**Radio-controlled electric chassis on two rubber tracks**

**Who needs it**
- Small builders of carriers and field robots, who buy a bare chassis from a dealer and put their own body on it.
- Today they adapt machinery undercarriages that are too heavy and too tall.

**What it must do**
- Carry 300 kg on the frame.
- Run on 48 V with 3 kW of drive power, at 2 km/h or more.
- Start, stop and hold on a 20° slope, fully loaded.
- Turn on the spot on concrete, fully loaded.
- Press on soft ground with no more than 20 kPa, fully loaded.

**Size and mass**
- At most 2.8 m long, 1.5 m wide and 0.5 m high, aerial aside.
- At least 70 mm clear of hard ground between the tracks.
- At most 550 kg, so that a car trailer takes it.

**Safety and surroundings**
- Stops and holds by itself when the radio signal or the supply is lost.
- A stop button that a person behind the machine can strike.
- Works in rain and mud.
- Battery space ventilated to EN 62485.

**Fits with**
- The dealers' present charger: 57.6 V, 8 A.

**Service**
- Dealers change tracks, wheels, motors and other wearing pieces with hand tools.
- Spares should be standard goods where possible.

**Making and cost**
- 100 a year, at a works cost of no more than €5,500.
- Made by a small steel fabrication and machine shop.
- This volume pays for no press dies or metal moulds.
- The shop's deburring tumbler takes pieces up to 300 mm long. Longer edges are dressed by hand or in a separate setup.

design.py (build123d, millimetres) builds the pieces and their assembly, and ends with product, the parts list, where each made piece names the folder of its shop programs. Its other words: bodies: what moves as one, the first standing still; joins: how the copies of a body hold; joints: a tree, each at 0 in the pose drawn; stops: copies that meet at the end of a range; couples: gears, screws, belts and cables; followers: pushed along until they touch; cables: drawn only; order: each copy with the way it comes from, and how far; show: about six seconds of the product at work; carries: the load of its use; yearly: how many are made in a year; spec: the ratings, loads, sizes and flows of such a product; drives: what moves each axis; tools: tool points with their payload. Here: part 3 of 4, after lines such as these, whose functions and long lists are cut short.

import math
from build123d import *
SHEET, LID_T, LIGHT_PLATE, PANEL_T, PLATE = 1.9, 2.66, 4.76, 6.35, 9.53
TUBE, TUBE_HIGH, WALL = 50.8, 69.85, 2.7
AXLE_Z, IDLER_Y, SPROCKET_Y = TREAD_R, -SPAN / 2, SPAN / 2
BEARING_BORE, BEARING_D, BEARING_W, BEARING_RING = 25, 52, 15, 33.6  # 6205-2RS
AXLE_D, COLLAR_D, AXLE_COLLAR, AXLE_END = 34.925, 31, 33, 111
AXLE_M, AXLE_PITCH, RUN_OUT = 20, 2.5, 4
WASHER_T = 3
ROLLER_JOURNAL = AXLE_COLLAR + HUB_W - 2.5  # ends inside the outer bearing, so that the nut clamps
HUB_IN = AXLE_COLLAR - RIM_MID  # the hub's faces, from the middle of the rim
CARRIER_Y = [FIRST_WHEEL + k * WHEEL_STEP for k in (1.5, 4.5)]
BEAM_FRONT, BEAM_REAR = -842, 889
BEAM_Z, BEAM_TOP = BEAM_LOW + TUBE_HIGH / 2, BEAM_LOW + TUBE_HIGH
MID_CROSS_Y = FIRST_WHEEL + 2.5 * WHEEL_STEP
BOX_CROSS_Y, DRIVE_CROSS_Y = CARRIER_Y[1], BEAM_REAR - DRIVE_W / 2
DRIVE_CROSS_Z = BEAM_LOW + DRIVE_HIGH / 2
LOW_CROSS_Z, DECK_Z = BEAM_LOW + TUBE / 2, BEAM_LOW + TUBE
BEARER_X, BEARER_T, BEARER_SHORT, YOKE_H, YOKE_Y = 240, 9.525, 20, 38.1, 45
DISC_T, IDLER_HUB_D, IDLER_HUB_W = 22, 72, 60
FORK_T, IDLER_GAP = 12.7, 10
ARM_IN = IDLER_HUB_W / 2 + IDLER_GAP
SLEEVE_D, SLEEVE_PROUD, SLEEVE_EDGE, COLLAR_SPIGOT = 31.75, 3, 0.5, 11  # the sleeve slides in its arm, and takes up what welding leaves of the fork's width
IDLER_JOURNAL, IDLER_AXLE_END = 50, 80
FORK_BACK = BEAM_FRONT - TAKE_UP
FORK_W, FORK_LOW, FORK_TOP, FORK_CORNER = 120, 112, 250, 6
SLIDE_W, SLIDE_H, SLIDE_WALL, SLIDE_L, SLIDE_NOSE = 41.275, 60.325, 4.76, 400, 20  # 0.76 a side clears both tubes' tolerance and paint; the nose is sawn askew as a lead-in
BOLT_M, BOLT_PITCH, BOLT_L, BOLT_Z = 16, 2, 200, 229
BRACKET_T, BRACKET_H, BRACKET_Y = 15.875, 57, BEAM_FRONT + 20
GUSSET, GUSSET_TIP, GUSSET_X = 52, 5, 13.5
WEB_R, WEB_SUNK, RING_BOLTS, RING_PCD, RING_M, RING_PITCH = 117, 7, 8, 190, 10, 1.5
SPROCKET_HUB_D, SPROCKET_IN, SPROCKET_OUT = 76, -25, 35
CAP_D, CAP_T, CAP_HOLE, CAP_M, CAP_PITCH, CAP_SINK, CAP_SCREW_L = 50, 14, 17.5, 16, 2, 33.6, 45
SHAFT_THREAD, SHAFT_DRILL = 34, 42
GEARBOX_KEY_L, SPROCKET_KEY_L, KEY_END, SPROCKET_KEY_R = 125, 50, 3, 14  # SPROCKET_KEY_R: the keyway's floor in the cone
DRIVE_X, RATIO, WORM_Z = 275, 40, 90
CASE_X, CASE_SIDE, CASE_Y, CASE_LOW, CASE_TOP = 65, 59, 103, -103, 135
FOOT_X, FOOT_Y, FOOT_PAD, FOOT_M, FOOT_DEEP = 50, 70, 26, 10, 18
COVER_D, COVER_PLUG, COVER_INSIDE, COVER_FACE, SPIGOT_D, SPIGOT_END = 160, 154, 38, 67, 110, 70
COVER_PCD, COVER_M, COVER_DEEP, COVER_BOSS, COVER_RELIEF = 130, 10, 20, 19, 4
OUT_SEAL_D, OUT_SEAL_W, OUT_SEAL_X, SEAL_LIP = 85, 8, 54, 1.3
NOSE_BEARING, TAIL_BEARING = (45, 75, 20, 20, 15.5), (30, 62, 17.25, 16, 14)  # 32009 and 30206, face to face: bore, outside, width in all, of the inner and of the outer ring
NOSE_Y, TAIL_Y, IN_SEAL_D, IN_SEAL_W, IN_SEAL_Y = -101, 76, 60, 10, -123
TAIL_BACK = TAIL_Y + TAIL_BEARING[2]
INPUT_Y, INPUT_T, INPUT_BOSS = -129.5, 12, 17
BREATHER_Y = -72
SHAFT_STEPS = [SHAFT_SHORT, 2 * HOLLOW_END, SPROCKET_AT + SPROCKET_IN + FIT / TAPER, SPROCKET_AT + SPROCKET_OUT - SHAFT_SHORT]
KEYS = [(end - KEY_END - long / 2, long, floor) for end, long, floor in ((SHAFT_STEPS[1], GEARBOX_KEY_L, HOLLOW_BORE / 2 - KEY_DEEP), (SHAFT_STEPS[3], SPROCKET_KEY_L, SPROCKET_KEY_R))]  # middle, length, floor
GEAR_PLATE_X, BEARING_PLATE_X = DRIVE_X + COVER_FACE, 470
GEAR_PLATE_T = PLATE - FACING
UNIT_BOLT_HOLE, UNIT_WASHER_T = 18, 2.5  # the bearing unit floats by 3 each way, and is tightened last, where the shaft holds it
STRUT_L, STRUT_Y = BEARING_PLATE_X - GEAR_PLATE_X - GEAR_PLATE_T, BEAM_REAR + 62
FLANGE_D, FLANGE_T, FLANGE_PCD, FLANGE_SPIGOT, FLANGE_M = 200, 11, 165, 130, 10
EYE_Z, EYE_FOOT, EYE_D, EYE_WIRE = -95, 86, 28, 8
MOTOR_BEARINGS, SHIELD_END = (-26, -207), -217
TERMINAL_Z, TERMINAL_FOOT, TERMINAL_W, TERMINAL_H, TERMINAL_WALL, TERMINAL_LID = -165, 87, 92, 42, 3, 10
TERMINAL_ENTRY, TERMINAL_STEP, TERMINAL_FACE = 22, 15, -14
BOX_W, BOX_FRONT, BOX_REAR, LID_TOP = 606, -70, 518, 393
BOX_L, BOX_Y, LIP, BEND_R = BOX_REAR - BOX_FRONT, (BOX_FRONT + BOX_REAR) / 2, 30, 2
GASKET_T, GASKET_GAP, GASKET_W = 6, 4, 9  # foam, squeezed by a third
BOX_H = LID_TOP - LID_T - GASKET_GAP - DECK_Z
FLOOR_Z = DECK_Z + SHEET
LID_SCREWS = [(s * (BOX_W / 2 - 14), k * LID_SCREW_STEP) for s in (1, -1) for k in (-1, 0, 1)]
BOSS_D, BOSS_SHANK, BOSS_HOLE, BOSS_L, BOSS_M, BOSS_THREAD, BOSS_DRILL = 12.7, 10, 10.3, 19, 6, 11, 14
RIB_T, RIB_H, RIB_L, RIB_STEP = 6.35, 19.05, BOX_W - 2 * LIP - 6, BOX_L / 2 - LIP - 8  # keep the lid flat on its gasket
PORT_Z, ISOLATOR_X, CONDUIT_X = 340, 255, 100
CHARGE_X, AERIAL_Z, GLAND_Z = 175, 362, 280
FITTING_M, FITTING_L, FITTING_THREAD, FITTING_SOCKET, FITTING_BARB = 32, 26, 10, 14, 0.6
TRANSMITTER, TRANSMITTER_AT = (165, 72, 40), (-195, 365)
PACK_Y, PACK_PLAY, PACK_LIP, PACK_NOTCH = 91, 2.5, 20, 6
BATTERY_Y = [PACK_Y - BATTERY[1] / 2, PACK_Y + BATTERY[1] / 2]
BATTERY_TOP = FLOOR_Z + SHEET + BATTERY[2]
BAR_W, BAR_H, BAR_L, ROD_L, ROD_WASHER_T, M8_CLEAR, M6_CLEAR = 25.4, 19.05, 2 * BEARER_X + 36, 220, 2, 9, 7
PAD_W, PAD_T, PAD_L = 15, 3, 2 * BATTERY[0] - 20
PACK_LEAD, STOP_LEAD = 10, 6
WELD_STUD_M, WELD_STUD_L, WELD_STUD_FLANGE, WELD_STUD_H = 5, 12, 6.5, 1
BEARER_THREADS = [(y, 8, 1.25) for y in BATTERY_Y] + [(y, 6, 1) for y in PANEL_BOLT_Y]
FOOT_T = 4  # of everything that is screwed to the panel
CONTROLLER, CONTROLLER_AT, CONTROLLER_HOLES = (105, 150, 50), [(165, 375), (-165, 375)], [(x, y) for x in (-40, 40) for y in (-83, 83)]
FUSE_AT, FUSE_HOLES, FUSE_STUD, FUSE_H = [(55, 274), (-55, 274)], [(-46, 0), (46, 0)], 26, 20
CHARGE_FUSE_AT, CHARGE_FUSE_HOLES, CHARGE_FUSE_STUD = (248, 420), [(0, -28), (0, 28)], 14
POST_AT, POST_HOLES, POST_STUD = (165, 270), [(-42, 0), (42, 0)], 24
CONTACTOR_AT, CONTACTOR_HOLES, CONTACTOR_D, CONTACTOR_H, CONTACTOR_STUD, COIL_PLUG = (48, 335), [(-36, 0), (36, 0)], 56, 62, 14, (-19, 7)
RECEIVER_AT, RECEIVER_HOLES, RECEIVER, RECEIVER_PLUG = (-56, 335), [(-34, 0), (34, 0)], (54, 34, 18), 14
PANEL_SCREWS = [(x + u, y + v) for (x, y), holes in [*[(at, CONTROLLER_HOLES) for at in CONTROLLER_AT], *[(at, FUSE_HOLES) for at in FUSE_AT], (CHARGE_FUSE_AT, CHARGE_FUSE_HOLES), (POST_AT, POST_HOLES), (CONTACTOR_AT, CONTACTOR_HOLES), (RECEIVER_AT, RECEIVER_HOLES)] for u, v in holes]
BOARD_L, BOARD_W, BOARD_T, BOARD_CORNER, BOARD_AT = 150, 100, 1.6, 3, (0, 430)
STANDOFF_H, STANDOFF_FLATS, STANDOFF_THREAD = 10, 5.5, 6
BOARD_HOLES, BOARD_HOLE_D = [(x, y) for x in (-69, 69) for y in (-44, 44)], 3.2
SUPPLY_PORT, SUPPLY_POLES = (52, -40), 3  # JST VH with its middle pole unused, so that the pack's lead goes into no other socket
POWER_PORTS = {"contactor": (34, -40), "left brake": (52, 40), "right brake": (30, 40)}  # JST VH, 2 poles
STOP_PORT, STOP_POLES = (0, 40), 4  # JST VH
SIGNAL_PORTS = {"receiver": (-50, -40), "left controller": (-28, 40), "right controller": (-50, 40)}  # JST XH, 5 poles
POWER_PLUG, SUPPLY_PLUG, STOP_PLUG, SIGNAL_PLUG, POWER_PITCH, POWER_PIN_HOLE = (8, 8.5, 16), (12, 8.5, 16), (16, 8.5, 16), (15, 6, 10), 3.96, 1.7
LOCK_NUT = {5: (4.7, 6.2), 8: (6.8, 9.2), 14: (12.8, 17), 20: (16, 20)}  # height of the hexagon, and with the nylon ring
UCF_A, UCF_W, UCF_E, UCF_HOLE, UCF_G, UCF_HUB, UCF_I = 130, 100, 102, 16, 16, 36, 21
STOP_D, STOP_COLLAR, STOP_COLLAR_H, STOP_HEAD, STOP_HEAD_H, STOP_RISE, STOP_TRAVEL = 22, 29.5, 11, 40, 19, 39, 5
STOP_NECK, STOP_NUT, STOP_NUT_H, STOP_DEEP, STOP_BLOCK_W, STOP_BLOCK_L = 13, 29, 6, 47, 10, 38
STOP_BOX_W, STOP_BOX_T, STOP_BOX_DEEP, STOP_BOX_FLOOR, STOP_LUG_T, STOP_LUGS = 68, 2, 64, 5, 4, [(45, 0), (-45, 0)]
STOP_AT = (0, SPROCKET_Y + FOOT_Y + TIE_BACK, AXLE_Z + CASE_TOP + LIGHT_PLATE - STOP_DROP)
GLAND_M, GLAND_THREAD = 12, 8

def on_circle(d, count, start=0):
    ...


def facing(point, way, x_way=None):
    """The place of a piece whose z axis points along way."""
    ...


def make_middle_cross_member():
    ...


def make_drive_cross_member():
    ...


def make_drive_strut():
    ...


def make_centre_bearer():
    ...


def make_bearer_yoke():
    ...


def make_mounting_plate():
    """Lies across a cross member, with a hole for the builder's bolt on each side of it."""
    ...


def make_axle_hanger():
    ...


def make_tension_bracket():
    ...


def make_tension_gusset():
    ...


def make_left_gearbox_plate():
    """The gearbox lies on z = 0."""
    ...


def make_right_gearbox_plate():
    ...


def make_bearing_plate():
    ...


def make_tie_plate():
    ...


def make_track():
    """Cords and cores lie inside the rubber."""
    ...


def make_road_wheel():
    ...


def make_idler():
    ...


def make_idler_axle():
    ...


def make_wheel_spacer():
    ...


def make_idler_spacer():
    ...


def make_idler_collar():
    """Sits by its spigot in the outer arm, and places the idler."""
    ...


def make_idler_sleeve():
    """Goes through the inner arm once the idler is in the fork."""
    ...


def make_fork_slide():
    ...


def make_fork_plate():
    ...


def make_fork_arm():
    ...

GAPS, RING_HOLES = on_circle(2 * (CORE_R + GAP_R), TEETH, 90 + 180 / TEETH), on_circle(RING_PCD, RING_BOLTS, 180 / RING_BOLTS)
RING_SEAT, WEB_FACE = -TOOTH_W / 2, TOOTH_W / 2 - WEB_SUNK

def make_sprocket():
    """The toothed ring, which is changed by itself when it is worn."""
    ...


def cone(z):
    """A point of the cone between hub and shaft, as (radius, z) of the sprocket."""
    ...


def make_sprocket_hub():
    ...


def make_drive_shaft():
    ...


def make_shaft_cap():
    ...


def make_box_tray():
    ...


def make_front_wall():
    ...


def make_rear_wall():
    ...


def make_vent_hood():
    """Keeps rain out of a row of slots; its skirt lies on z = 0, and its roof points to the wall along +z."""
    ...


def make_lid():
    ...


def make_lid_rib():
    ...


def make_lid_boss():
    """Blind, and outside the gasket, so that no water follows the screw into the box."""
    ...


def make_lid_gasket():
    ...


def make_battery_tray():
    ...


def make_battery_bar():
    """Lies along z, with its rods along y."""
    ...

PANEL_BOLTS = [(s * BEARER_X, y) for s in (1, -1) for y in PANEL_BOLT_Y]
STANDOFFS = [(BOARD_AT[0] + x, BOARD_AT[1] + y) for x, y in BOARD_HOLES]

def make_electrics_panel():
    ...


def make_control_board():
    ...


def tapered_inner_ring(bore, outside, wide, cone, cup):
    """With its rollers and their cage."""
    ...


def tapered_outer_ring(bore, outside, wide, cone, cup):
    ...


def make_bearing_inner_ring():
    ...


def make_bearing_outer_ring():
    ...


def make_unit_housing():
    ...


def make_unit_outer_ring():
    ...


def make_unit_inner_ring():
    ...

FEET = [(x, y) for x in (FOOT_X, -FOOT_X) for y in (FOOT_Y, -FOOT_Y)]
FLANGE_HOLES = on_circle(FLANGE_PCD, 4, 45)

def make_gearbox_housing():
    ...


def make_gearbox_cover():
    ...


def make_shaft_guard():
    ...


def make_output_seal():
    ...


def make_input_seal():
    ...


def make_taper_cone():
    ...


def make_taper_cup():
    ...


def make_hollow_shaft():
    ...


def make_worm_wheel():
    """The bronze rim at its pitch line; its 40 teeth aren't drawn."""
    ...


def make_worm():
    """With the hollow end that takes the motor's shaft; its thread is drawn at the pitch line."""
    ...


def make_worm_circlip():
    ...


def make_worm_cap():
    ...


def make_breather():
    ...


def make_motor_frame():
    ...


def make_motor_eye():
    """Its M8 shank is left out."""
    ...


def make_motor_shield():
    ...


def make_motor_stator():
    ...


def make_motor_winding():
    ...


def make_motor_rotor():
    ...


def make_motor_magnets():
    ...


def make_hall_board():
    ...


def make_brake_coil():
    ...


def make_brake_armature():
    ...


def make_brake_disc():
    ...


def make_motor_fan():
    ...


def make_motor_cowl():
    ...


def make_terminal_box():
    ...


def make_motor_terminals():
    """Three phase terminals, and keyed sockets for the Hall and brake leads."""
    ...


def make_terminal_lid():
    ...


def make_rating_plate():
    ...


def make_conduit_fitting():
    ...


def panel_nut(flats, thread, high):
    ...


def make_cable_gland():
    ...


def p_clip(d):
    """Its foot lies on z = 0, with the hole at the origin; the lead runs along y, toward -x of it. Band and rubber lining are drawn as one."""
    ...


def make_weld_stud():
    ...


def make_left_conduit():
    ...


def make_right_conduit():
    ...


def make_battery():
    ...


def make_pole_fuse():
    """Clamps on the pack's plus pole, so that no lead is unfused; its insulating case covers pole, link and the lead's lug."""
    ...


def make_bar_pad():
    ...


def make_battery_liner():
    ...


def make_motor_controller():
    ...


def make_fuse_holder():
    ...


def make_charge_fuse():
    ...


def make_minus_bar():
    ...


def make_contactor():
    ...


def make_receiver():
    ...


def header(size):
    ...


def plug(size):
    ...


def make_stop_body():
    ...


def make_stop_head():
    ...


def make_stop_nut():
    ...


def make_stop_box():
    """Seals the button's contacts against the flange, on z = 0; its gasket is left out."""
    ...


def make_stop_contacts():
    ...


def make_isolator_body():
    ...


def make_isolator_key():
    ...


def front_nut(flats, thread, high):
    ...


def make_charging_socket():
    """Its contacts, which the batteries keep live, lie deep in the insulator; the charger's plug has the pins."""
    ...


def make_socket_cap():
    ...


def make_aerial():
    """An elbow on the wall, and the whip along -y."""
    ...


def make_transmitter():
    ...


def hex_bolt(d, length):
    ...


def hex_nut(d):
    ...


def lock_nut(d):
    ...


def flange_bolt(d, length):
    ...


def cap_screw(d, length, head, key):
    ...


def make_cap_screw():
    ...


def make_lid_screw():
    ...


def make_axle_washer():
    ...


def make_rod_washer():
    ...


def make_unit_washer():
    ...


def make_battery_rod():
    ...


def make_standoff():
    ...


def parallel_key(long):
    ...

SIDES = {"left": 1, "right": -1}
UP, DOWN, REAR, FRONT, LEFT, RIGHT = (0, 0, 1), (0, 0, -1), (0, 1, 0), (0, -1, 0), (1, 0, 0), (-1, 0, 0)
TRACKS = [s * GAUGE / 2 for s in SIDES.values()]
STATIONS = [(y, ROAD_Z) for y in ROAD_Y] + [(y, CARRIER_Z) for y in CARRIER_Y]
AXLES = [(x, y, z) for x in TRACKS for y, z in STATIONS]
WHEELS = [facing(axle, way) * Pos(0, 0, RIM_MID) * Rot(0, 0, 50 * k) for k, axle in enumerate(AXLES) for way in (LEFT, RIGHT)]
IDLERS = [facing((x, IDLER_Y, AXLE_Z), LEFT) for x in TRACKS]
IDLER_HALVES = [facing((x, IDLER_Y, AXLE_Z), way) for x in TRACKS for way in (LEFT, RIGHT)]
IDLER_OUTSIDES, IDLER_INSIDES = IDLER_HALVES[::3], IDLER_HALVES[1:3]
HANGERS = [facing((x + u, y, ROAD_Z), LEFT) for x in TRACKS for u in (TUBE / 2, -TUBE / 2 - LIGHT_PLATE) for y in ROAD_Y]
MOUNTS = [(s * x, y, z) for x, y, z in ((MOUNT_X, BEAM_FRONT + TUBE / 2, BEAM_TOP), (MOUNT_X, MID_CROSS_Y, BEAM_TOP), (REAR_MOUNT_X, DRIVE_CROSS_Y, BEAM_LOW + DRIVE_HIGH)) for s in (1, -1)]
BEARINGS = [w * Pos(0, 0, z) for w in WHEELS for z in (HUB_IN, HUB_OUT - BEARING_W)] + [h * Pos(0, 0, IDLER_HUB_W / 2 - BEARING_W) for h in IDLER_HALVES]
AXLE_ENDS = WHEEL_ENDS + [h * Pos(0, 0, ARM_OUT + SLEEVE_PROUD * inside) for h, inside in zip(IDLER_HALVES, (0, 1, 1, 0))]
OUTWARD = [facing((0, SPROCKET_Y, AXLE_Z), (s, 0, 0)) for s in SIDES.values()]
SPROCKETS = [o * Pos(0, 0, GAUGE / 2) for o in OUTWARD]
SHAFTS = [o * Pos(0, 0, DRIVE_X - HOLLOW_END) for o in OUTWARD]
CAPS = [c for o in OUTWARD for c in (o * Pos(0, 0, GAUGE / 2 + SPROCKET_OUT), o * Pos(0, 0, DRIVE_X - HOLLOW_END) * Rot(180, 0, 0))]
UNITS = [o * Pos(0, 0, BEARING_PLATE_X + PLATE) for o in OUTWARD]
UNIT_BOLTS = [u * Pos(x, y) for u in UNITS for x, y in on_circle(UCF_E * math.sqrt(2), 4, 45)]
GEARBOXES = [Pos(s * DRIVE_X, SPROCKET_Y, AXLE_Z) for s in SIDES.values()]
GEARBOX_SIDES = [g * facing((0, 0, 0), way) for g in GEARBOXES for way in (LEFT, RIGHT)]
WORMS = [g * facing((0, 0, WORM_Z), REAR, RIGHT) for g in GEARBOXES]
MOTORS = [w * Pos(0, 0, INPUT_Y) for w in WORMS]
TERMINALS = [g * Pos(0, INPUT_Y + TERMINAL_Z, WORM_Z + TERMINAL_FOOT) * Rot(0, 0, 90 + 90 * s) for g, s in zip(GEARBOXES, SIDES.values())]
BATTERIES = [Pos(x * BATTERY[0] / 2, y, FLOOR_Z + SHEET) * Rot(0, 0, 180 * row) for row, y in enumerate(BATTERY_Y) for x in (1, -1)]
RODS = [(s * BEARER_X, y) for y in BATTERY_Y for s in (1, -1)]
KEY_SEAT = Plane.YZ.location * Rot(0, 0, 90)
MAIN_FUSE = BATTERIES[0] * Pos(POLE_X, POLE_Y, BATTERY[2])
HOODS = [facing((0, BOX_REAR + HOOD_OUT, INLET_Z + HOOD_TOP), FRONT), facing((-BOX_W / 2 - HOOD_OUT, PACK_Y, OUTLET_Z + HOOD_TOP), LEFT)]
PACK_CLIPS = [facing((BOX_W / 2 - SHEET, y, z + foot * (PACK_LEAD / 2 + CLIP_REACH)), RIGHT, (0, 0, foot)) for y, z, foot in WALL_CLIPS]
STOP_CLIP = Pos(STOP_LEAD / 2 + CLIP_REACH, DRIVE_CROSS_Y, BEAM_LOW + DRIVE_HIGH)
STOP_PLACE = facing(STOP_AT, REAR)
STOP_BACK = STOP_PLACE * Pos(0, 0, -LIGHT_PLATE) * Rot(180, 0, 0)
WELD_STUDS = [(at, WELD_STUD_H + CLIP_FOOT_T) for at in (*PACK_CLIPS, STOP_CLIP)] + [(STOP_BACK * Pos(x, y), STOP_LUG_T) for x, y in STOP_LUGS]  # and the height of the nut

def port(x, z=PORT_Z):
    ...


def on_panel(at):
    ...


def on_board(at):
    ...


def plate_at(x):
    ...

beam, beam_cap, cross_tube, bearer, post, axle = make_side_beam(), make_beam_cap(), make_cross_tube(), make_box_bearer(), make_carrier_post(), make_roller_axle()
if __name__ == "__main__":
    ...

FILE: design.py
    hanger, bracket, gusset, bearing_plate, strut, mount = make_axle_hanger(), make_tension_bracket(), make_tension_gusset(), make_bearing_plate(), make_drive_strut(), make_mounting_plate()
    track, wheel, wheel_spacer, inner, outer = make_track(), make_road_wheel(), make_wheel_spacer(), make_bearing_inner_ring(), make_bearing_outer_ring()
    idler, idler_axle, idler_tube, slide, fork_plate, arm = make_idler(), make_idler_axle(), make_idler_spacer(), make_fork_slide(), make_fork_plate(), make_fork_arm()
    collar, sleeve, unit_washer, eye, rating_plate = make_idler_collar(), make_idler_sleeve(), make_unit_washer(), make_motor_eye(), make_rating_plate()
    axle_washer, rod_washer, axle_nut, tension_bolt, jam_nut = make_axle_washer(), make_rod_washer(), lock_nut(AXLE_M), hex_bolt(BOLT_M, BOLT_L), hex_nut(BOLT_M)
    sprocket, hub, ring_bolt, shaft, cap, cap_bolt, guard = make_sprocket(), make_sprocket_hub(), flange_bolt(RING_M, 25), make_drive_shaft(), make_shaft_cap(), make_cap_screw(), make_shaft_guard()
    gearbox_key, sprocket_key = (Pos(floor, 0, z) * KEY_SEAT for z, _, floor in KEYS)
    long_key, short_key = parallel_key(GEARBOX_KEY_L), parallel_key(SPROCKET_KEY_L)
    unit_housing, unit_outer, unit_inner, unit_bolt, unit_nut = make_unit_housing(), make_unit_outer_ring(), make_unit_inner_ring(), hex_bolt(14, 50), lock_nut(14)
    housing, cover, out_seal, in_seal, cone, cup = make_gearbox_housing(), make_gearbox_cover(), make_output_seal(), make_input_seal(), make_taper_cone(), make_taper_cup()
    hollow, worm_wheel, worm, circlip, worm_cap, breather = make_hollow_shaft(), make_worm_wheel(), make_worm(), make_worm_circlip(), make_worm_cap(), make_breather()
    nose_inner, nose_outer, tail_inner, tail_outer = (ring(*size) for size in (NOSE_BEARING, TAIL_BEARING) for ring in (tapered_inner_ring, tapered_outer_ring))
    motor_frame, shield, stator, winding, rotor, magnets = make_motor_frame(), make_motor_shield(), make_motor_stator(), make_motor_winding(), make_motor_rotor(), make_motor_magnets()
    hall, coil, armature, disc, fan, cowl = make_hall_board(), make_brake_coil(), make_brake_armature(), make_brake_disc(), make_motor_fan(), make_motor_cowl()
    motor_inner, motor_outer, terminal_box, terminals, terminal_lid = make_bearing_inner_ring(), make_bearing_outer_ring(), make_terminal_box(), make_motor_terminals(), make_terminal_lid()
    gearbox_bolt, motor_bolt, tie_bolt, panel_bolt = flange_bolt(COVER_M, 25), hex_bolt(FLANGE_M, 25), flange_bolt(FOOT_M, 20), flange_bolt(6, 16)
    boss, rib, lid_screw, battery, bar, rod, rod_nut, bar_nut = make_lid_boss(), make_lid_rib(), make_lid_screw(), make_battery(), make_battery_bar(), make_battery_rod(), hex_nut(8), lock_nut(8)
    controller, panel_screw, standoff, board_screw = make_motor_controller(), cap_screw(4, 10, 7, 3), make_standoff(), cap_screw(3, 6, 5.5, 2.5)
    power_header, power_plug, signal_header, signal_plug = header(POWER_PLUG), plug(POWER_PLUG), header(SIGNAL_PLUG), plug(SIGNAL_PLUG)
    fitting, fitting_nut, gland, hood, pad, branch_fuse = make_conduit_fitting(), panel_nut(41, FITTING_M, 7), make_cable_gland(), make_vent_hood(), make_bar_pad(), make_fuse_holder()
    pack_clip, weld_stud, stud_nut = p_clip(PACK_LEAD), make_weld_stud(), lock_nut(WELD_STUD_M)
    assembly = Compound(children=[
        *[facing((x, (BEAM_FRONT + BEAM_REAR) / 2, BEAM_Z), FRONT) * beam for x in TRACKS],  # Side beam
        *[facing((x, BEAM_REAR + LID_T, BEAM_Z), FRONT) * beam_cap for x in TRACKS],  # Beam cap
        *[facing((0, y, z), LEFT) * cross_tube for y, z in ((BEAM_FRONT + TUBE / 2, BEAM_TOP - TUBE / 2), (BOX_CROSS_Y, LOW_CROSS_Z))],  # Cross tube
        facing((0, MID_CROSS_Y, BEAM_Z), LEFT) * make_middle_cross_member(),  # Middle cross member-1
        facing((0, DRIVE_CROSS_Y, DRIVE_CROSS_Z), LEFT) * make_drive_cross_member(),  # Drive cross member-1
        *[Pos(x, 0, DECK_Z) * bearer for x in (BEARER_X, -BEARER_X)],  # Box bearer
        Pos(0, 0, DECK_Z) * make_centre_bearer(),  # Centre bearer-1
        Pos(0, YOKE_Y, DECK_Z - BEARER_T) * make_bearer_yoke(),  # Bearer yoke-1
        *[Pos(*at) * mount for at in MOUNTS],  # Mounting plate
        *[Pos(x, y, BEAM_TOP) * post for x in TRACKS for y in CARRIER_Y],  # Carrier post
        *[facing(at, LEFT) * axle for at in AXLES],  # Roller axle
        *[at * hanger for at in HANGERS],  # Axle hanger
        *[facing((x, BRACKET_Y + BRACKET_T, BEAM_TOP), FRONT) * bracket for x in TRACKS],  # Tension bracket
        *[facing((x + u, BRACKET_Y + BRACKET_T, BEAM_TOP), LEFT) * gusset for x in TRACKS for u in (GUSSET_X, -GUSSET_X - LIGHT_PLATE)],  # Tension gusset
        plate_at(GEAR_PLATE_X) * make_left_gearbox_plate(),  # Left gearbox plate-1
        plate_at(-GEAR_PLATE_X) * make_right_gearbox_plate(),  # Right gearbox plate-1
        *[plate_at(x) * bearing_plate for x in (BEARING_PLATE_X, -BEARING_PLATE_X - PLATE)],  # Bearing plate
        *[facing((s * (BEARING_PLATE_X - STRUT_L / 2), STRUT_Y, DRIVE_CROSS_Z), LEFT) * strut for s in SIDES.values()],  # Drive strut
        *[Pos(x, 0, AXLE_Z) * track for x in TRACKS],  # Track
        *[at * wheel for at in WHEELS],  # Road wheel
        *[at * outer for at in BEARINGS],  # Bearing outer ring
        *[at * inner for at in BEARINGS],  # Bearing inner ring
        *[at * Pos(0, 0, HUB_IN + BEARING_W) * wheel_spacer for at in WHEELS],  # Wheel spacer
        *[at * axle_washer for at in AXLE_ENDS],  # Axle washer
        *[at * Pos(0, 0, WASHER_T) * axle_nut for at in AXLE_ENDS],  # Axle nut
        *[at * idler for at in IDLERS],  # Idler
        *[at * Pos(0, 0, SLEEVE_PROUD / 2) * idler_axle for at in IDLER_INSIDES],  # Idler axle
        *[at * Pos(0, 0, IDLER_HUB_W / 2) * collar for at in IDLER_OUTSIDES],  # Idler collar
        *[at * Pos(0, 0, IDLER_HUB_W / 2) * sleeve for at in IDLER_INSIDES],  # Idler sleeve
        *[at * Pos(0, 0, BEARING_W - IDLER_HUB_W / 2) * idler_tube for at in IDLERS],  # Idler spacer
        *[facing((x, FORK_BACK + SLIDE_L / 2, BEAM_Z), FRONT) * slide for x in TRACKS],  # Fork slide
        *[facing((x, FORK_BACK, (FORK_LOW + FORK_TOP) / 2), FRONT) * fork_plate for x in TRACKS],  # Fork plate
        *[at * Pos(0, 0, ARM_IN + FORK_T / 2) * arm for at in IDLER_HALVES],  # Fork arm
        *[facing((x, FORK_BACK + BOLT_L, BOLT_Z), REAR) * tension_bolt for x in TRACKS],  # Tension bolt

        *[facing((x, BRACKET_Y, BOLT_Z), FRONT) * jam_nut for x in TRACKS],  # Jam nut
        *[at * sprocket for at in SPROCKETS],  # Sprocket
        *[at * hub for at in SPROCKETS],  # Sprocket hub
        *[at * Pos(x, y, WEB_FACE) * ring_bolt for at in SPROCKETS for x, y in RING_HOLES],  # Sprocket bolt
        *[at * shaft for at in SHAFTS],  # Drive shaft
        *[at * gearbox_key * long_key for at in SHAFTS],  # Gearbox key
        *[at * sprocket_key * short_key for at in SHAFTS],  # Sprocket key
        *[at * cap for at in CAPS],  # Shaft cap
        *[at * Pos(0, 0, CAP_T) * cap_bolt for at in CAPS],  # Cap screw
        *[at * unit_housing for at in UNITS],  # Bearing unit housing
        *[at * unit_outer for at in UNITS],  # Bearing unit outer ring
        *[at * unit_inner for at in UNITS],  # Bearing unit inner ring
        *[at * Pos(0, 0, -PLATE - UNIT_WASHER_T) * unit_washer for at in UNIT_BOLTS],  # Bearing unit washer
        *[at * Pos(0, 0, -PLATE - UNIT_WASHER_T) * Rot(180, 0, 0) * unit_bolt for at in UNIT_BOLTS],  # Bearing unit bolt
        *[at * Pos(0, 0, UCF_G) * unit_nut for at in UNIT_BOLTS],  # Bearing unit nut
        *[at * housing for at in GEARBOXES],  # Gearbox housing
        *[at * cover for at in GEARBOX_SIDES],  # Gearbox cover
        *[at * Pos(0, 0, OUT_SEAL_X) * out_seal for at in GEARBOX_SIDES],  # Output seal
        *[at * cup for at in GEARBOX_SIDES],  # Taper bearing cup
        *[at * cone for at in GEARBOX_SIDES],  # Taper bearing cone
        *[at * hollow for at in GEARBOX_SIDES[::2]],  # Hollow shaft
        *[at * worm_wheel for at in GEARBOX_SIDES[::2]],  # Worm wheel
        *[at * worm for at in WORMS],  # Worm
        *[at * Pos(0, 0, NOSE_Y) * nose_inner for at in WORMS],  # Worm nose bearing inner ring
        *[at * Pos(0, 0, NOSE_Y) * nose_outer for at in WORMS],  # Worm nose bearing outer ring
        *[at * Pos(0, 0, TAIL_BACK) * Rot(180, 0, 0) * tail_inner for at in WORMS],  # Worm tail bearing inner ring
        *[at * Pos(0, 0, TAIL_BACK) * Rot(180, 0, 0) * tail_outer for at in WORMS],  # Worm tail bearing outer ring
        *[at * circlip for at in WORMS],  # Worm circlip
        *[at * Pos(0, 0, IN_SEAL_Y + IN_SEAL_W) * Rot(180, 0, 0) * in_seal for at in WORMS],  # Input seal
        *[at * worm_cap for at in WORMS],  # Worm end cap
        *[at * Pos(0, BREATHER_Y, CASE_TOP) * breather for at in GEARBOXES],  # Breather
        *[at * guard for at in GEARBOX_SIDES[1:3]],  # Shaft guard
        *[at * Pos(x, y, GEAR_PLATE_X + GEAR_PLATE_T) * gearbox_bolt for at in OUTWARD for x, y in on_circle(COVER_PCD, 4)],  # Gearbox bolt
        Pos(0, SPROCKET_Y + FOOT_Y, AXLE_Z + CASE_TOP) * make_tie_plate(),  # Tie plate-1
        *[Pos(s * (DRIVE_X - FOOT_X), SPROCKET_Y + FOOT_Y, AXLE_Z + CASE_TOP + LIGHT_PLATE) * tie_bolt for s in SIDES.values()],  # Tie bolt
        *[at * motor_frame for at in MOTORS],  # Motor frame
        *[at * facing((0, EYE_FOOT, EYE_Z), REAR) * eye for at in MOTORS],  # Motor eye
        *[at * shield for at in MOTORS],  # Motor end shield
        *[at * stator for at in MOTORS],  # Motor stator
        *[at * winding for at in MOTORS],  # Motor winding
        *[at * rotor for at in MOTORS],  # Motor rotor
        *[at * magnets for at in MOTORS],  # Motor magnets
        *[at * Pos(0, 0, z) * motor_inner for at in MOTORS for z in MOTOR_BEARINGS],  # Motor bearing inner ring
        *[at * Pos(0, 0, z) * motor_outer for at in MOTORS for z in MOTOR_BEARINGS],  # Motor bearing outer ring
        *[at * hall for at in MOTORS],  # Hall sensor board
        *[at * coil for at in MOTORS],  # Brake coil
        *[at * armature for at in MOTORS],  # Brake armature
        *[at * disc for at in MOTORS],  # Brake disc
        *[at * fan for at in MOTORS],  # Motor fan
        *[at * cowl for at in MOTORS],  # Motor cowl
        *[at * terminal_box for at in TERMINALS],  # Terminal box
        *[at * terminals for at in TERMINALS],  # Motor terminals
        *[at * Pos(0, 0, TERMINAL_H) * terminal_lid for at in TERMINALS],  # Terminal box lid
        *[at * Pos(0, 0, TERMINAL_H + TERMINAL_LID - 1) * rating_plate for at in TERMINALS],  # Rating plate
        *[at * Pos(x, y, -FLANGE_T) * Rot(180, 0, 0) * motor_bolt for at in MOTORS for x, y in FLANGE_HOLES],  # Motor bolt
        Pos(0, BOX_Y, DECK_Z) * make_box_tray(),  # Box tray-1
        facing((0, BOX_FRONT, FLOOR_Z), REAR, RIGHT) * make_front_wall(),  # Front wall-1
        facing((0, BOX_REAR, FLOOR_Z), FRONT) * make_rear_wall(),  # Rear wall-1
        *[at * hood for at in HOODS],  # Vent hood
        *[Pos(x, BOX_Y + y, DECK_Z + BOX_H) * boss for x, y in LID_SCREWS],  # Lid boss
        Pos(0, BOX_Y, DECK_Z + BOX_H) * make_lid_gasket(),  # Lid gasket-1
        Pos(0, BOX_Y, LID_TOP - LID_T) * make_lid(),  # Lid-1
        *[Pos(0, BOX_Y + k * RIB_STEP, LID_TOP - LID_T) * rib for k in (-1, 0, 1)],  # Lid rib
        *[Pos(x, BOX_Y + y, LID_TOP) * lid_screw for x, y in LID_SCREWS],  # Lid screw
        Pos(0, PACK_Y, FLOOR_Z) * make_battery_tray(),  # Battery tray-1
        Pos(0, PACK_Y, FLOOR_Z) * make_battery_liner(),  # Battery liner-1
        *[at * battery for at in BATTERIES],  # Battery
        MAIN_FUSE * make_pole_fuse(),  # Fuse-1
        *[Pos(0, y, BATTERY_TOP) * pad for y in BATTERY_Y],  # Bar pad
        *[facing((0, y, BATTERY_TOP + PAD_T + BAR_H / 2), LEFT) * bar for y in BATTERY_Y],  # Battery bar
        *[Pos(x, y, DECK_Z - BEARER_T + ROD_L) * rod for x, y in RODS],  # Battery rod
        *[Pos(x, y, FLOOR_Z) * rod_washer for x, y in RODS],  # Rod washer
        *[Pos(x, y, FLOOR_Z + ROD_WASHER_T) * rod_nut for x, y in RODS],  # Rod nut
        *[Pos(x, y, BATTERY_TOP + PAD_T + BAR_H) * bar_nut for x, y in RODS],  # Bar nut
        *[at * weld_stud for at, _ in WELD_STUDS],  # Weld stud
        *[at * Pos(0, 0, WELD_STUD_H) * pack_clip for at in PACK_CLIPS],  # Pack lead clip
        STOP_CLIP * Pos(0, 0, WELD_STUD_H) * p_clip(STOP_LEAD),  # Stop lead clip-1
        *[at * Pos(0, 0, z) * stud_nut for at, z in WELD_STUDS],  # Stud nut
        Pos(0, 0, FLOOR_Z) * make_electrics_panel(),  # Electrics panel-1
        *[on_panel(at) * panel_bolt for at in PANEL_BOLTS],  # Panel bolt
        *[on_panel(at) * controller for at in CONTROLLER_AT],  # Motor controller
        *[on_panel(at) * branch_fuse for at in FUSE_AT],  # Controller fuse
        on_panel(CHARGE_FUSE_AT) * make_charge_fuse(),  # Charge fuse-1
        on_panel(POST_AT) * make_minus_bar(),  # Minus bar-1
        on_panel(CONTACTOR_AT) * make_contactor(),  # Contactor-1
        on_panel(RECEIVER_AT) * make_receiver(),  # Receiver-1
        *[on_panel(at) * Pos(0, 0, FOOT_T) * panel_screw for at in PANEL_SCREWS],  # Panel screw
        *[on_panel(at) * standoff for at in STANDOFFS],  # Standoff
        on_board((0, 0)) * Pos(0, 0, -BOARD_T) * make_control_board(),  # Control board-1
        *[on_board(at) * board_screw for at in BOARD_HOLES],  # Board screw
        *[on_board(at) * power_header for at in POWER_PORTS.values()],  # Power socket
        *[on_board(at) * power_plug for at in POWER_PORTS.values()],  # Power plug
        *[on_board(at) * signal_header for at in SIGNAL_PORTS.values()],  # Signal socket
        *[on_board(at) * signal_plug for at in SIGNAL_PORTS.values()],  # Signal plug
        on_board(SUPPLY_PORT) * header(SUPPLY_PLUG),  # Supply socket-1
        on_board(SUPPLY_PORT) * plug(SUPPLY_PLUG),  # Supply plug-1
        on_board(STOP_PORT) * header(STOP_PLUG),  # Stop socket-1
        on_board(STOP_PORT) * plug(STOP_PLUG),  # Stop plug-1
        STOP_PLACE * make_stop_body(),  # Stop button body-1
        STOP_PLACE * make_stop_head(),  # Stop button head-1
        STOP_PLACE * Pos(0, 0, SHEET - LIGHT_PLATE) * make_stop_nut(),  # Stop button nut-1
        STOP_PLACE * make_stop_contacts(),  # Stop button contacts-1
        STOP_BACK * make_stop_box(),  # Stop box-1
        *[at * gland for at in (STOP_BACK * Pos(0, 0, STOP_BOX_DEEP), port(0, GLAND_Z))],  # Cable gland
        port(0, GLAND_Z) * panel_nut(17, GLAND_M, 5),  # Gland nut-1
        port(ISOLATOR_X) * make_isolator_body(),  # Isolator body-1
        port(ISOLATOR_X) * make_isolator_key(),  # Isolator key-1
        port(ISOLATOR_X) * front_nut(30, STOP_D, 6),  # Isolator nut-1
        port(CHARGE_X) * make_charging_socket(),  # Charging socket-1
        port(CHARGE_X) * front_nut(23, 20, 3),  # Charging socket nut-1
        port(CHARGE_X) * make_socket_cap(),  # Charging socket cap-1
        port(0, AERIAL_Z) * make_aerial(),  # Aerial-1
        port(0, AERIAL_Z) * panel_nut(9, 6.35, 3),  # Aerial nut-1
        *[at * fitting for at in [port(s * CONDUIT_X) for s in SIDES.values()] + [t * facing((TERMINAL_W / 2, 0, TERMINAL_ENTRY), LEFT) for t in TERMINALS]],  # Conduit fitting
        *[port(s * CONDUIT_X) * fitting_nut for s in SIDES.values()],  # Fitting nut
        make_left_conduit(),  # Left conduit-1
        make_right_conduit(),  # Right conduit-1
        Pos(*TRANSMITTER_AT, LID_TOP) * make_transmitter(),  # Transmitter-1
    ])


def copies(name, *numbers):
    return [f"{name}-{n}" for n in numbers]


def first(name, count):
    return copies(name, *range(1, count + 1))


def pair(name, n):
    return copies(name, 2 * n - 1, 2 * n)


def made(name, material, finish="black paint", **more):
    return {name: {"folder": name.lower().replace(" ", "_"), "material": material, "finish": finish, **more}}


def bought(name, sold_as, material, finish, grams, **more):
    return {name: {"bought": sold_as, "material": material, "finish": finish, "grams": grams, **more}}


def thread(d, pitch, start, end, male=False):
    return {"male": male, "d": d, "pitch": pitch, "from": start, "to": end}


def put(names, way, travel, **more):
    return {"put": names, "from": way, "travel": travel, **more}


def joined(a, others, how):
    return [[a, b, how] for b in others]


S235, S355, STEEL = "mild steel S235", "structural steel S355", "bearing steel 100Cr6"
REDUCER = "worm gearbox NMRV090 reducer, 40:1, input IEC 90 B5, bore 35, worm on tapered rollers"
MOTOR = "brushless brake motor 48 V 1500 W, 16 N m to 900 rpm, 1500 rpm top speed, IEC 90 B5, Hall sensors, thermistor, 16 N m spring brake with a hand lever that springs back, hexagon socket 6 in the tail"
UNIT = "flanged bearing unit UCF208, shaft 40, bolts 102 apart"
STOP = "emergency stop button 22 mm, 40 mm head, twist release, 2 NC"
ISOLATOR = "battery isolator switch 48 V 150 A, sealed, ignition protected, with stud boots"
CHARGER = "charging socket GX20, reverse type with 2 sunk contacts, 10 A, with its dust cap"
AERIAL = "whip aerial 433 MHz on an elbow, panel mount"
CONDUIT = "corrugated conduit PA6, 28.5 outside, with its two sealed snap-on fittings M32 x 1.5"

PIECES = {
    **{k: v for name in ("Beam cap", "Centre bearer", "Bearer yoke", "Carrier post", "Tension gusset", "Tie plate", "Battery bar", "Lid rib", "Mounting plate") for k, v in made(name, S235).items()},
    **{k: v for name in ("Side beam", "Cross tube", "Middle cross member", "Drive cross member", "Drive strut", "Left gearbox plate", "Right gearbox plate", "Bearing plate",
                        "Axle hanger", "Fork slide", "Fork plate", "Fork arm") for k, v in made(name, S355).items()},
    **{k: v for name in ("Box tray", "Front wall", "Rear wall", "Vent hood", "Battery tray", "Lid") for k, v in made(name, "steel DC01").items()},
    **made("Box bearer", S235, threads=[thread(size, pitch, (0, y, 0), (0, y, -BEARER_T)) for y, size, pitch in BEARER_THREADS]),
    **made("Lid boss", S235, threads=[thread(BOSS_M, 1, (0, 0, GASKET_GAP), (0, 0, GASKET_GAP - BOSS_THREAD))]),
    **made("Tension bracket", S235, threads=[thread(BOLT_M, BOLT_PITCH, (0, BOLT_Z - BEAM_TOP, 0), (0, BOLT_Z - BEAM_TOP, BRACKET_T))]),
    **made("Roller axle", S355, threads=[thread(AXLE_M, AXLE_PITCH, (0, 0, s * AXLE_END), (0, 0, s * (ROLLER_JOURNAL + RUN_OUT)), True) for s in (1, -1)]),
    **made("Road wheel", "ductile iron"),
    **made("Idler", "cast iron"),
    **made("Idler axle", "steel C45", "blackened steel", threads=[thread(AXLE_M, AXLE_PITCH, (0, 0, s * IDLER_AXLE_END), (0, 0, s * (IDLER_JOURNAL + RUN_OUT)), True) for s in (1, -1)]),
    **{k: v for name in ("Wheel spacer", "Idler spacer", "Idler collar", "Idler sleeve") for k, v in made(name, S235, "blackened steel").items()},
    **made("Sprocket", "wear steel 450 HB"),
    **made("Sprocket hub", "ductile iron", threads=[thread(RING_M, RING_PITCH, (x, y, RING_SEAT), (x, y, SPROCKET_IN)) for x, y in RING_HOLES]),
    **made("Drive shaft", "steel C45", "blackened steel", threads=[thread(CAP_M, CAP_PITCH, (0, 0, z), (0, 0, z + way * SHAFT_THREAD)) for z, way in ((SHAFT_STEPS[0], 1), (SHAFT_STEPS[-1], -1))]),
    **made("Shaft cap", "steel C45"),
    **made("Lid gasket", "foam", "black"),
    **made("Electrics panel", "aluminium 6061-T6", "aluminium"),
    **made("Control board", "FR4", "green"),
    **bought("Track", "rubber track 180 x 72 x 73, steel cords and cores", "rubber", "#3a3c3e rubber", 40000),
    "Bearing outer ring": {"bought": "BEARING 6205"},
    "Bearing inner ring": {"bought": "BEARING 6205"},
    "Axle washer": {"bought": "ISO7089 M20", "finish": "black paint"},
    **bought("Axle nut", "nylon-insert nut DIN 985 M20, class 8", "steel, class 8", "black paint", 62, threads=[thread(AXLE_M, AXLE_PITCH, (0, 0, 0), (0, 0, LOCK_NUT[AXLE_M][1]))]),  # 120 N m
    "Tension bolt": {"bought": "ISO4017 M16x200", "finish": "blackened steel"},
    "Jam nut": {"bought": "ISO4032 M16", "finish": "blackened steel"},
    **bought("Cap screw", "countersunk socket screw M16 x 45, class 10.9, ISO 10642, with locking patch", "steel, class 10.9", "blackened steel", 80, threads=[thread(CAP_M, CAP_PITCH, (0, 0, -12), (0, 0, -CAP_SCREW_L), True)]),
    "Bearing unit bolt": {"bought": "ISO4017 M14x50", "finish": "blackened steel"},
    "Bearing unit washer": {"bought": "ISO7089 M14", "finish": "blackened steel"},
    "Bearing unit nut": {"bought": "ISO7040 M14", "finish": "blackened steel"},
    "Motor bolt": {"bought": "ISO4017 M10x25 with locking patch", "finish": "zinc steel"},
    "Lid screw": {"bought": "ISO7380 M6x12 with locking patch", "finish": "zinc steel"},
    "Battery rod": {"bought": "ROD M8x220"},
    **bought("Rod washer", "large or penny washer ISO7093 M8, 24 x 2, zinc steel", "steel", "zinc steel", 6),
    "Rod nut": {"bought": "ISO4032 M8"},
    "Bar nut": {"bought": "ISO7040 M8"},  # 2 N m, so as not to crush the batteries
    "Stud nut": {"bought": "ISO7040 M5"},
    "Cable gland": {"bought": "GLAND M12", "finish": "black plastic"},
    "Panel screw": {"bought": "ISO4762 M4x10 with locking patch"},
    "Board screw": {"bought": "ISO4762 M3x6 with locking patch"},
    **bought("Gearbox bolt", "hex flange bolt M10 x 25, class 8.8, zinc plated, DIN 6921, with locking patch", "steel, class 8.8", "zinc steel", 31, threads=[thread(10, 1.5, (0, 0, -3), (0, 0, -25), True)]),
    **bought("Sprocket bolt", "hex flange bolt M10 x 25, class 10.9, DIN 6921, with locking patch", "steel, class 10.9", "blackened steel", 31, threads=[thread(RING_M, RING_PITCH, (0, 0, -3), (0, 0, -25), True)]),
    **bought("Weld stud", "weld stud M5 x 12, ISO 13918 PT, steel 4.8, copper plated", S235, "copper plated steel", 1.62, threads=[thread(WELD_STUD_M, 0.8, (0, 0, 2), (0, 0, WELD_STUD_L), True)]),
    **bought("Pack lead clip", "rubber-lined steel P-clip for a 10 mm lead, M5", "steel DC01", "black rubber", 6.5),
    **bought("Stop lead clip", "rubber-lined steel P-clip for a 6 mm lead, M5", "steel DC01", "black rubber", 5),
    **bought("Panel bolt", "hex flange bolt M6 x 16, class 8.8, zinc plated, DIN 6921, with locking patch", "steel, class 8.8", "zinc steel", 7, threads=[thread(6, 1, (0, 0, -2), (0, 0, -16), True)]),
    **bought("Tie bolt", "hex flange bolt M10 x 20, class 8.8, zinc plated, DIN 6921, with locking patch", "steel, class 8.8", "black paint", 28, threads=[thread(10, 1.5, (0, 0, -3), (0, 0, -20), True)]),
    **bought("Standoff", "male-female hexagon standoff M3 x 10 + 6, 5.5 across flats, brass", "brass", "brass", 2, threads=[thread(3, 0.5, (0, 0, 0), (0, 0, -6), True), thread(3, 0.5, (0, 0, STANDOFF_H), (0, 0, STANDOFF_H - 6))]),
    **bought("Gearbox key", "parallel key DIN6885 A 10 x 8 x 125, steel C45", "steel C45", "bright steel", 77),
    **bought("Sprocket key", "parallel key DIN6885 A 10 x 8 x 50, steel C45", "steel C45", "bright steel", 30),
    **bought("Bearing unit housing", UNIT, "cast iron", "black paint", 1280),
    **bought("Bearing unit outer ring", UNIT, STEEL, "bright steel", 341),
    **bought("Bearing unit inner ring", UNIT, STEEL, "bright steel", 279),
    **bought("Gearbox housing", REDUCER, "aluminium A380", "#1f4f9c paint", 4200,
             threads=[thread(FOOT_M, 1.5, (x, y, CASE_TOP), (x, y, CASE_TOP - FOOT_DEEP)) for x, y in FEET] + [thread(FLANGE_M, 1.5, (x, INPUT_Y, WORM_Z + z), (x, INPUT_Y + INPUT_BOSS, WORM_Z + z)) for x, z in FLANGE_HOLES]),
    **bought("Gearbox cover", REDUCER, "aluminium A380", "#1f4f9c paint", 650, threads=[thread(COVER_M, 1.5, (x, y, COVER_FACE), (x, y, COVER_FACE - COVER_DEEP)) for x, y in on_circle(COVER_PCD, 8)]),
    **bought("Output seal", REDUCER, "rubber NBR", "black rubber", 32),
    **bought("Input seal", REDUCER, "rubber NBR", "black rubber", 18),
    **bought("Worm end cap", REDUCER, "rubber NBR", "#6b3a2e rubber", 25),
    **bought("Taper bearing cup", REDUCER, STEEL, "bright steel", 220),
    **bought("Taper bearing cone", REDUCER, STEEL, "bright steel", 380),
    **bought("Hollow shaft", REDUCER, "cast iron", "steel", 2700),
    **bought("Worm wheel", REDUCER, "phosphor bronze", "bronze", 1800),
    **bought("Worm", REDUCER, "case-hardening steel 16MnCr5", "bright steel", 1700),
    **bought("Worm nose bearing inner ring", REDUCER, STEEL, "bright steel", 220),
    **bought("Worm nose bearing outer ring", REDUCER, STEEL, "bright steel", 120),
    **bought("Worm tail bearing inner ring", REDUCER, STEEL, "bright steel", 154),
    **bought("Worm tail bearing outer ring", REDUCER, STEEL, "bright steel", 76),
    **bought("Worm circlip", REDUCER, "spring steel", "blackened steel", 12),
    **bought("Breather", REDUCER, "brass", "zinc steel", 20),
    **bought("Shaft guard", REDUCER, "PP", "black plastic", 30),
    **bought("Motor frame", MOTOR, "aluminium A380", "black paint", 3000),
    **bought("Motor eye", MOTOR, S235, "zinc steel", 45),
    **bought("Rating plate", MOTOR, "aluminium", "aluminium", 4),
    **bought("Motor end shield", MOTOR, "cast iron", "black paint", 1200),
    **bought("Motor stator", MOTOR, "electrical steel M400-50A", "steel", 4500),
    **bought("Motor winding", MOTOR, "copper", "copper", 1900),
    **bought("Motor rotor", MOTOR, "steel C45", "steel", 4150),
    **bought("Motor magnets", MOTOR, "neodymium magnet", "nickel", 810),
    **bought("Motor bearing inner ring", MOTOR, STEEL, "bright steel", 45),
    **bought("Motor bearing outer ring", MOTOR, STEEL, "bright steel", 85),
    **bought("Hall sensor board", MOTOR, "FR4", "green plastic", 20),
    **bought("Brake coil", MOTOR, S235, "zinc steel", 1760),
    **bought("Brake armature", MOTOR, S235, "steel", 625),
    **bought("Brake disc", MOTOR, "aluminium with linings", "dark grey", 255),
    **bought("Motor fan", MOTOR, "PP", "white plastic", 80),
    **bought("Motor cowl", MOTOR, "steel DC01", "#26282c paint", 650),
    **bought("Terminal box", MOTOR, "aluminium A380", "black paint", 175, threads=[thread(FITTING_M, 1.5, (TERMINAL_W / 2, 0, TERMINAL_ENTRY), (TERMINAL_W / 2 - FITTING_THREAD, 0, TERMINAL_ENTRY))]),
    **bought("Motor terminals", MOTOR, "bakelite", "brown plastic", 90),
    **bought("Terminal box lid", MOTOR, "aluminium A380", "black paint", 130),
    **bought("Battery", "sealed lead-acid traction battery 12 V 60 Ah, with a sunk handle", "ABS", "dark green plastic", 17500),
    **bought("Battery liner", "self-adhesive EPDM foam tape 15 x 4", "foam", "black", 12),
    **bought("Bar pad", "self-adhesive EPDM rubber strip 15 x 3", "rubber EPDM", "black rubber", 23),
    **bought("Motor controller", "brushless motor controller 48 V, 50 A, 100 A peak, sine wave with field weakening, Hall and thermistor inputs, stud boots", "aluminium", "aluminium", 1100),
    **bought("Fuse", "battery pole clamp with sealed terminal fuse 150 A 58 V DC, 2 kA breaking, in an insulating case", "PA6-GF30", "red plastic", 90),
    **bought("Controller fuse", "bolt-down fuse 70 A 80 V DC in its holder, with stud boots", "PA6-GF30", "black plastic", 110),
    **bought("Charge fuse", "blade fuse 10 A 80 V DC in its screw-down holder, with stud boots", "PA6-GF30", "black plastic", 25),
    **bought("Minus bar", "busbar terminal block, 3 studs with boots, 150 A", "PA6-GF30", "black plastic", 120),
    **bought("Contactor", "sealed DC contactor 48 V coil, 150 A, with precharge resistor and stud boots", "PA6-GF30", "black plastic", 430),
    **bought("Receiver", "radio receiver 433 MHz, 5 V, 2 channels and a link output that falls on signal loss", "ABS", "black plastic", 40),
    **bought("Transmitter", "hand radio transmitter 433 MHz with its own cells", "ABS", "#d8402c plastic", 280),
    **bought("Power socket", "connector JST VH, 2 poles, 10 A", "PA6", "white plastic", 1),
    **bought("Power plug", "connector JST VH, 2 poles, 10 A", "PA6", "white plastic", 1),
    **bought("Supply socket", "connector JST VH, 3 poles, 10 A", "PA6", "white plastic", 1.5),
    **bought("Supply plug", "connector JST VH, 3 poles, 10 A", "PA6", "white plastic", 1.5),
    **bought("Stop socket", "connector JST VH, 4 poles, 10 A", "PA6", "white plastic", 2),
    **bought("Stop plug", "connector JST VH, 4 poles, 10 A", "PA6", "white plastic", 2),
    **bought("Signal socket", "connector JST XH, 5 poles, 3 A", "PA6", "white plastic", 1),
    **bought("Signal plug", "connector JST XH, 5 poles, 3 A", "PA6", "white plastic", 1),
    **bought("Stop button body", STOP, "PA6", "black plastic", 14, threads=[thread(STOP_D, 1.5, (0, 0, -STOP_NECK), (0, 0, -0.5), True)]),
    **bought("Stop button head", STOP, "PA6", "red plastic", 14),
    **bought("Stop button nut", STOP, "PA6", "grey plastic", 4, threads=[thread(STOP_D, 1.5, (0, 0, -SHEET - STOP_NUT_H), (0, 0, -SHEET))]),
    **bought("Stop button contacts", STOP, "PA6", "grey plastic", 28),
    **bought("Stop box", "sealed back box for a 22 mm button, with gasket, two lugs and an M12 x 1.5 entry, IP66", "PC", "black plastic", 65,
             threads=[thread(GLAND_M, 1.5, (0, 0, STOP_BOX_DEEP), (0, 0, STOP_BOX_DEEP - STOP_BOX_FLOOR))]),
    **bought("Gland nut", "locknut M12 x 1.5, nylon", "PA6", "black plastic", 1, threads=[thread(GLAND_M, 1.5, (0, 0, -SHEET), (0, 0, -SHEET - 5))]),
    **bought("Isolator body", ISOLATOR, "PA6-GF30", "black plastic", 170, threads=[thread(STOP_D, 1.5, (0, 0, -1), (0, 0, 14), True)]),
    **bought("Isolator key", ISOLATOR, "PA6", "red plastic", 12),
    **bought("Isolator nut", ISOLATOR, "brass", "blackened steel", 15, threads=[thread(STOP_D, 1.5, (0, 0, 0), (0, 0, 6))]),
    **bought("Charging socket", CHARGER, "zinc", "nickel", 19, threads=[thread(20, 1, (0, 0, -SHEET), (0, 0, 13 - SHEET), True)]),
    **bought("Charging socket nut", CHARGER, "brass", "nickel", 3, threads=[thread(20, 1, (0, 0, 0), (0, 0, 3))]),
    **bought("Charging socket cap", CHARGER, "PVC", "black plastic", 2),
    **bought("Aerial", AERIAL, "ABS", "black plastic", 9, threads=[thread(6.35, 0.7, (0, 0, 0), (0, 0, -10), True)]),
    **bought("Aerial nut", AERIAL, "brass", "brass", 1, threads=[thread(6.35, 0.7, (0, 0, -SHEET), (0, 0, -SHEET - 3))]),
    **bought("Conduit fitting", CONDUIT, "PA6", "black plastic", 18, threads=[thread(FITTING_M, 1.5, (0, 0, 0), (0, 0, -FITTING_THREAD), True)]),
    **bought("Fitting nut", "locknut M32 x 1.5, nylon", "PA6", "black plastic", 6, threads=[thread(FITTING_M, 1.5, (0, 0, -SHEET), (0, 0, -SHEET - 7))]),
    **bought("Left conduit", CONDUIT, "PA6", "black plastic", 40, flexible=True),
    **bought("Right conduit", CONDUIT, "PA6", "black plastic", 40, flexible=True),
}

BODIES = {"frame": ["Side beam-1"], "stop button": ["Stop button head-1"], "isolator key": ["Isolator key-1"]}
JOINTS = [{"name": "stop button", "type": "slide", "on": "frame", "moves": "stop button", "at": STOP_AT, "axis": FRONT, "range": [0, STOP_TRAVEL], "holds_by": ["Stop button head-1", "Stop button body-1"]},
          {"name": "isolator", "type": "hinge", "on": "frame", "moves": "isolator key", "at": (ISOLATOR_X, BOX_REAR, PORT_Z), "axis": REAR, "range": [0, 90], "holds_by": ["Isolator key-1", "Isolator body-1"]}]
COUPLES, FOLLOWERS, STOPS, DRIVES = [], [], [], []
BEARERS, LID_BOSSES, LID_RIBS = [*first("Box bearer", 2), "Centre bearer-1"], first("Lid boss", len(LID_SCREWS)), first("Lid rib", 3)
WALL_STUDS, FRAME_STUD, TIE_STUDS = first("Weld stud", 3), "Weld stud-4", pair("Weld stud", 3)
# The box is TIG welded: walls and bosses all round; the battery tray, the hoods and the lid's ribs in stitches. The studs are shot on with a stud gun.
JOINS = [*joined("Box tray-1", ["Front wall-1", "Rear wall-1", "Battery tray-1", "Vent hood-2", *LID_BOSSES, *WALL_STUDS], "weld"), *joined("Lid-1", LID_RIBS, "weld"),
         ["Rear wall-1", "Vent hood-1", "weld"], ["Drive cross member-1", FRAME_STUD, "weld"], *joined("Tie plate-1", TIE_STUDS, "weld"), ["Fuse-1", "Battery-1", "clamp"],
         *[[a, b, "glue"] for a, b in zip(first("Battery bar", len(BATTERY_Y)), first("Bar pad", len(BATTERY_Y)))],
         *joined("Lid gasket-1", ["Box tray-1", "Front wall-1", "Rear wall-1"], "glue"), ["Battery liner-1", "Battery tray-1", "glue"], ["Transmitter-1", "Lid-1", "rests"],
         *joined("Cross tube-2", BEARERS, "weld"), *joined("Bearer yoke-1", BEARERS, "weld"), ["Centre bearer-1", "Middle cross member-1", "weld"],
         *[[member, plate, "weld"] for n, member in enumerate(("Cross tube-1", "Middle cross member-1", "Drive cross member-1"), 1) for plate in pair("Mounting plate", n)],
         *joined("Control board-1", first("Power socket", len(POWER_PORTS)) + first("Signal socket", len(SIGNAL_PORTS)) + ["Supply socket-1", "Stop socket-1"], "solder")]
FRAME_STEPS, GROUPS, GEAR_STEPS, DRIVE_STEPS = [], [], [], []
CROSS_MEMBERS = [*first("Cross tube", 2), "Middle cross member-1", "Drive cross member-1"]
PER_SIDE = len(STATIONS)
# N m at a sprocket, through 40:1 at 70%. The motor gives 16 N m up to 900 rpm, and 1.5 kW from there to its top speed; the board slows to 750 rpm for turns,
# where the gearbox bears this torque. At the controller's limit the motor gives 29 N m, which is 520 at the sprocket from rest, when the worm passes only 45%.
RATED, PEAK = 440, 800
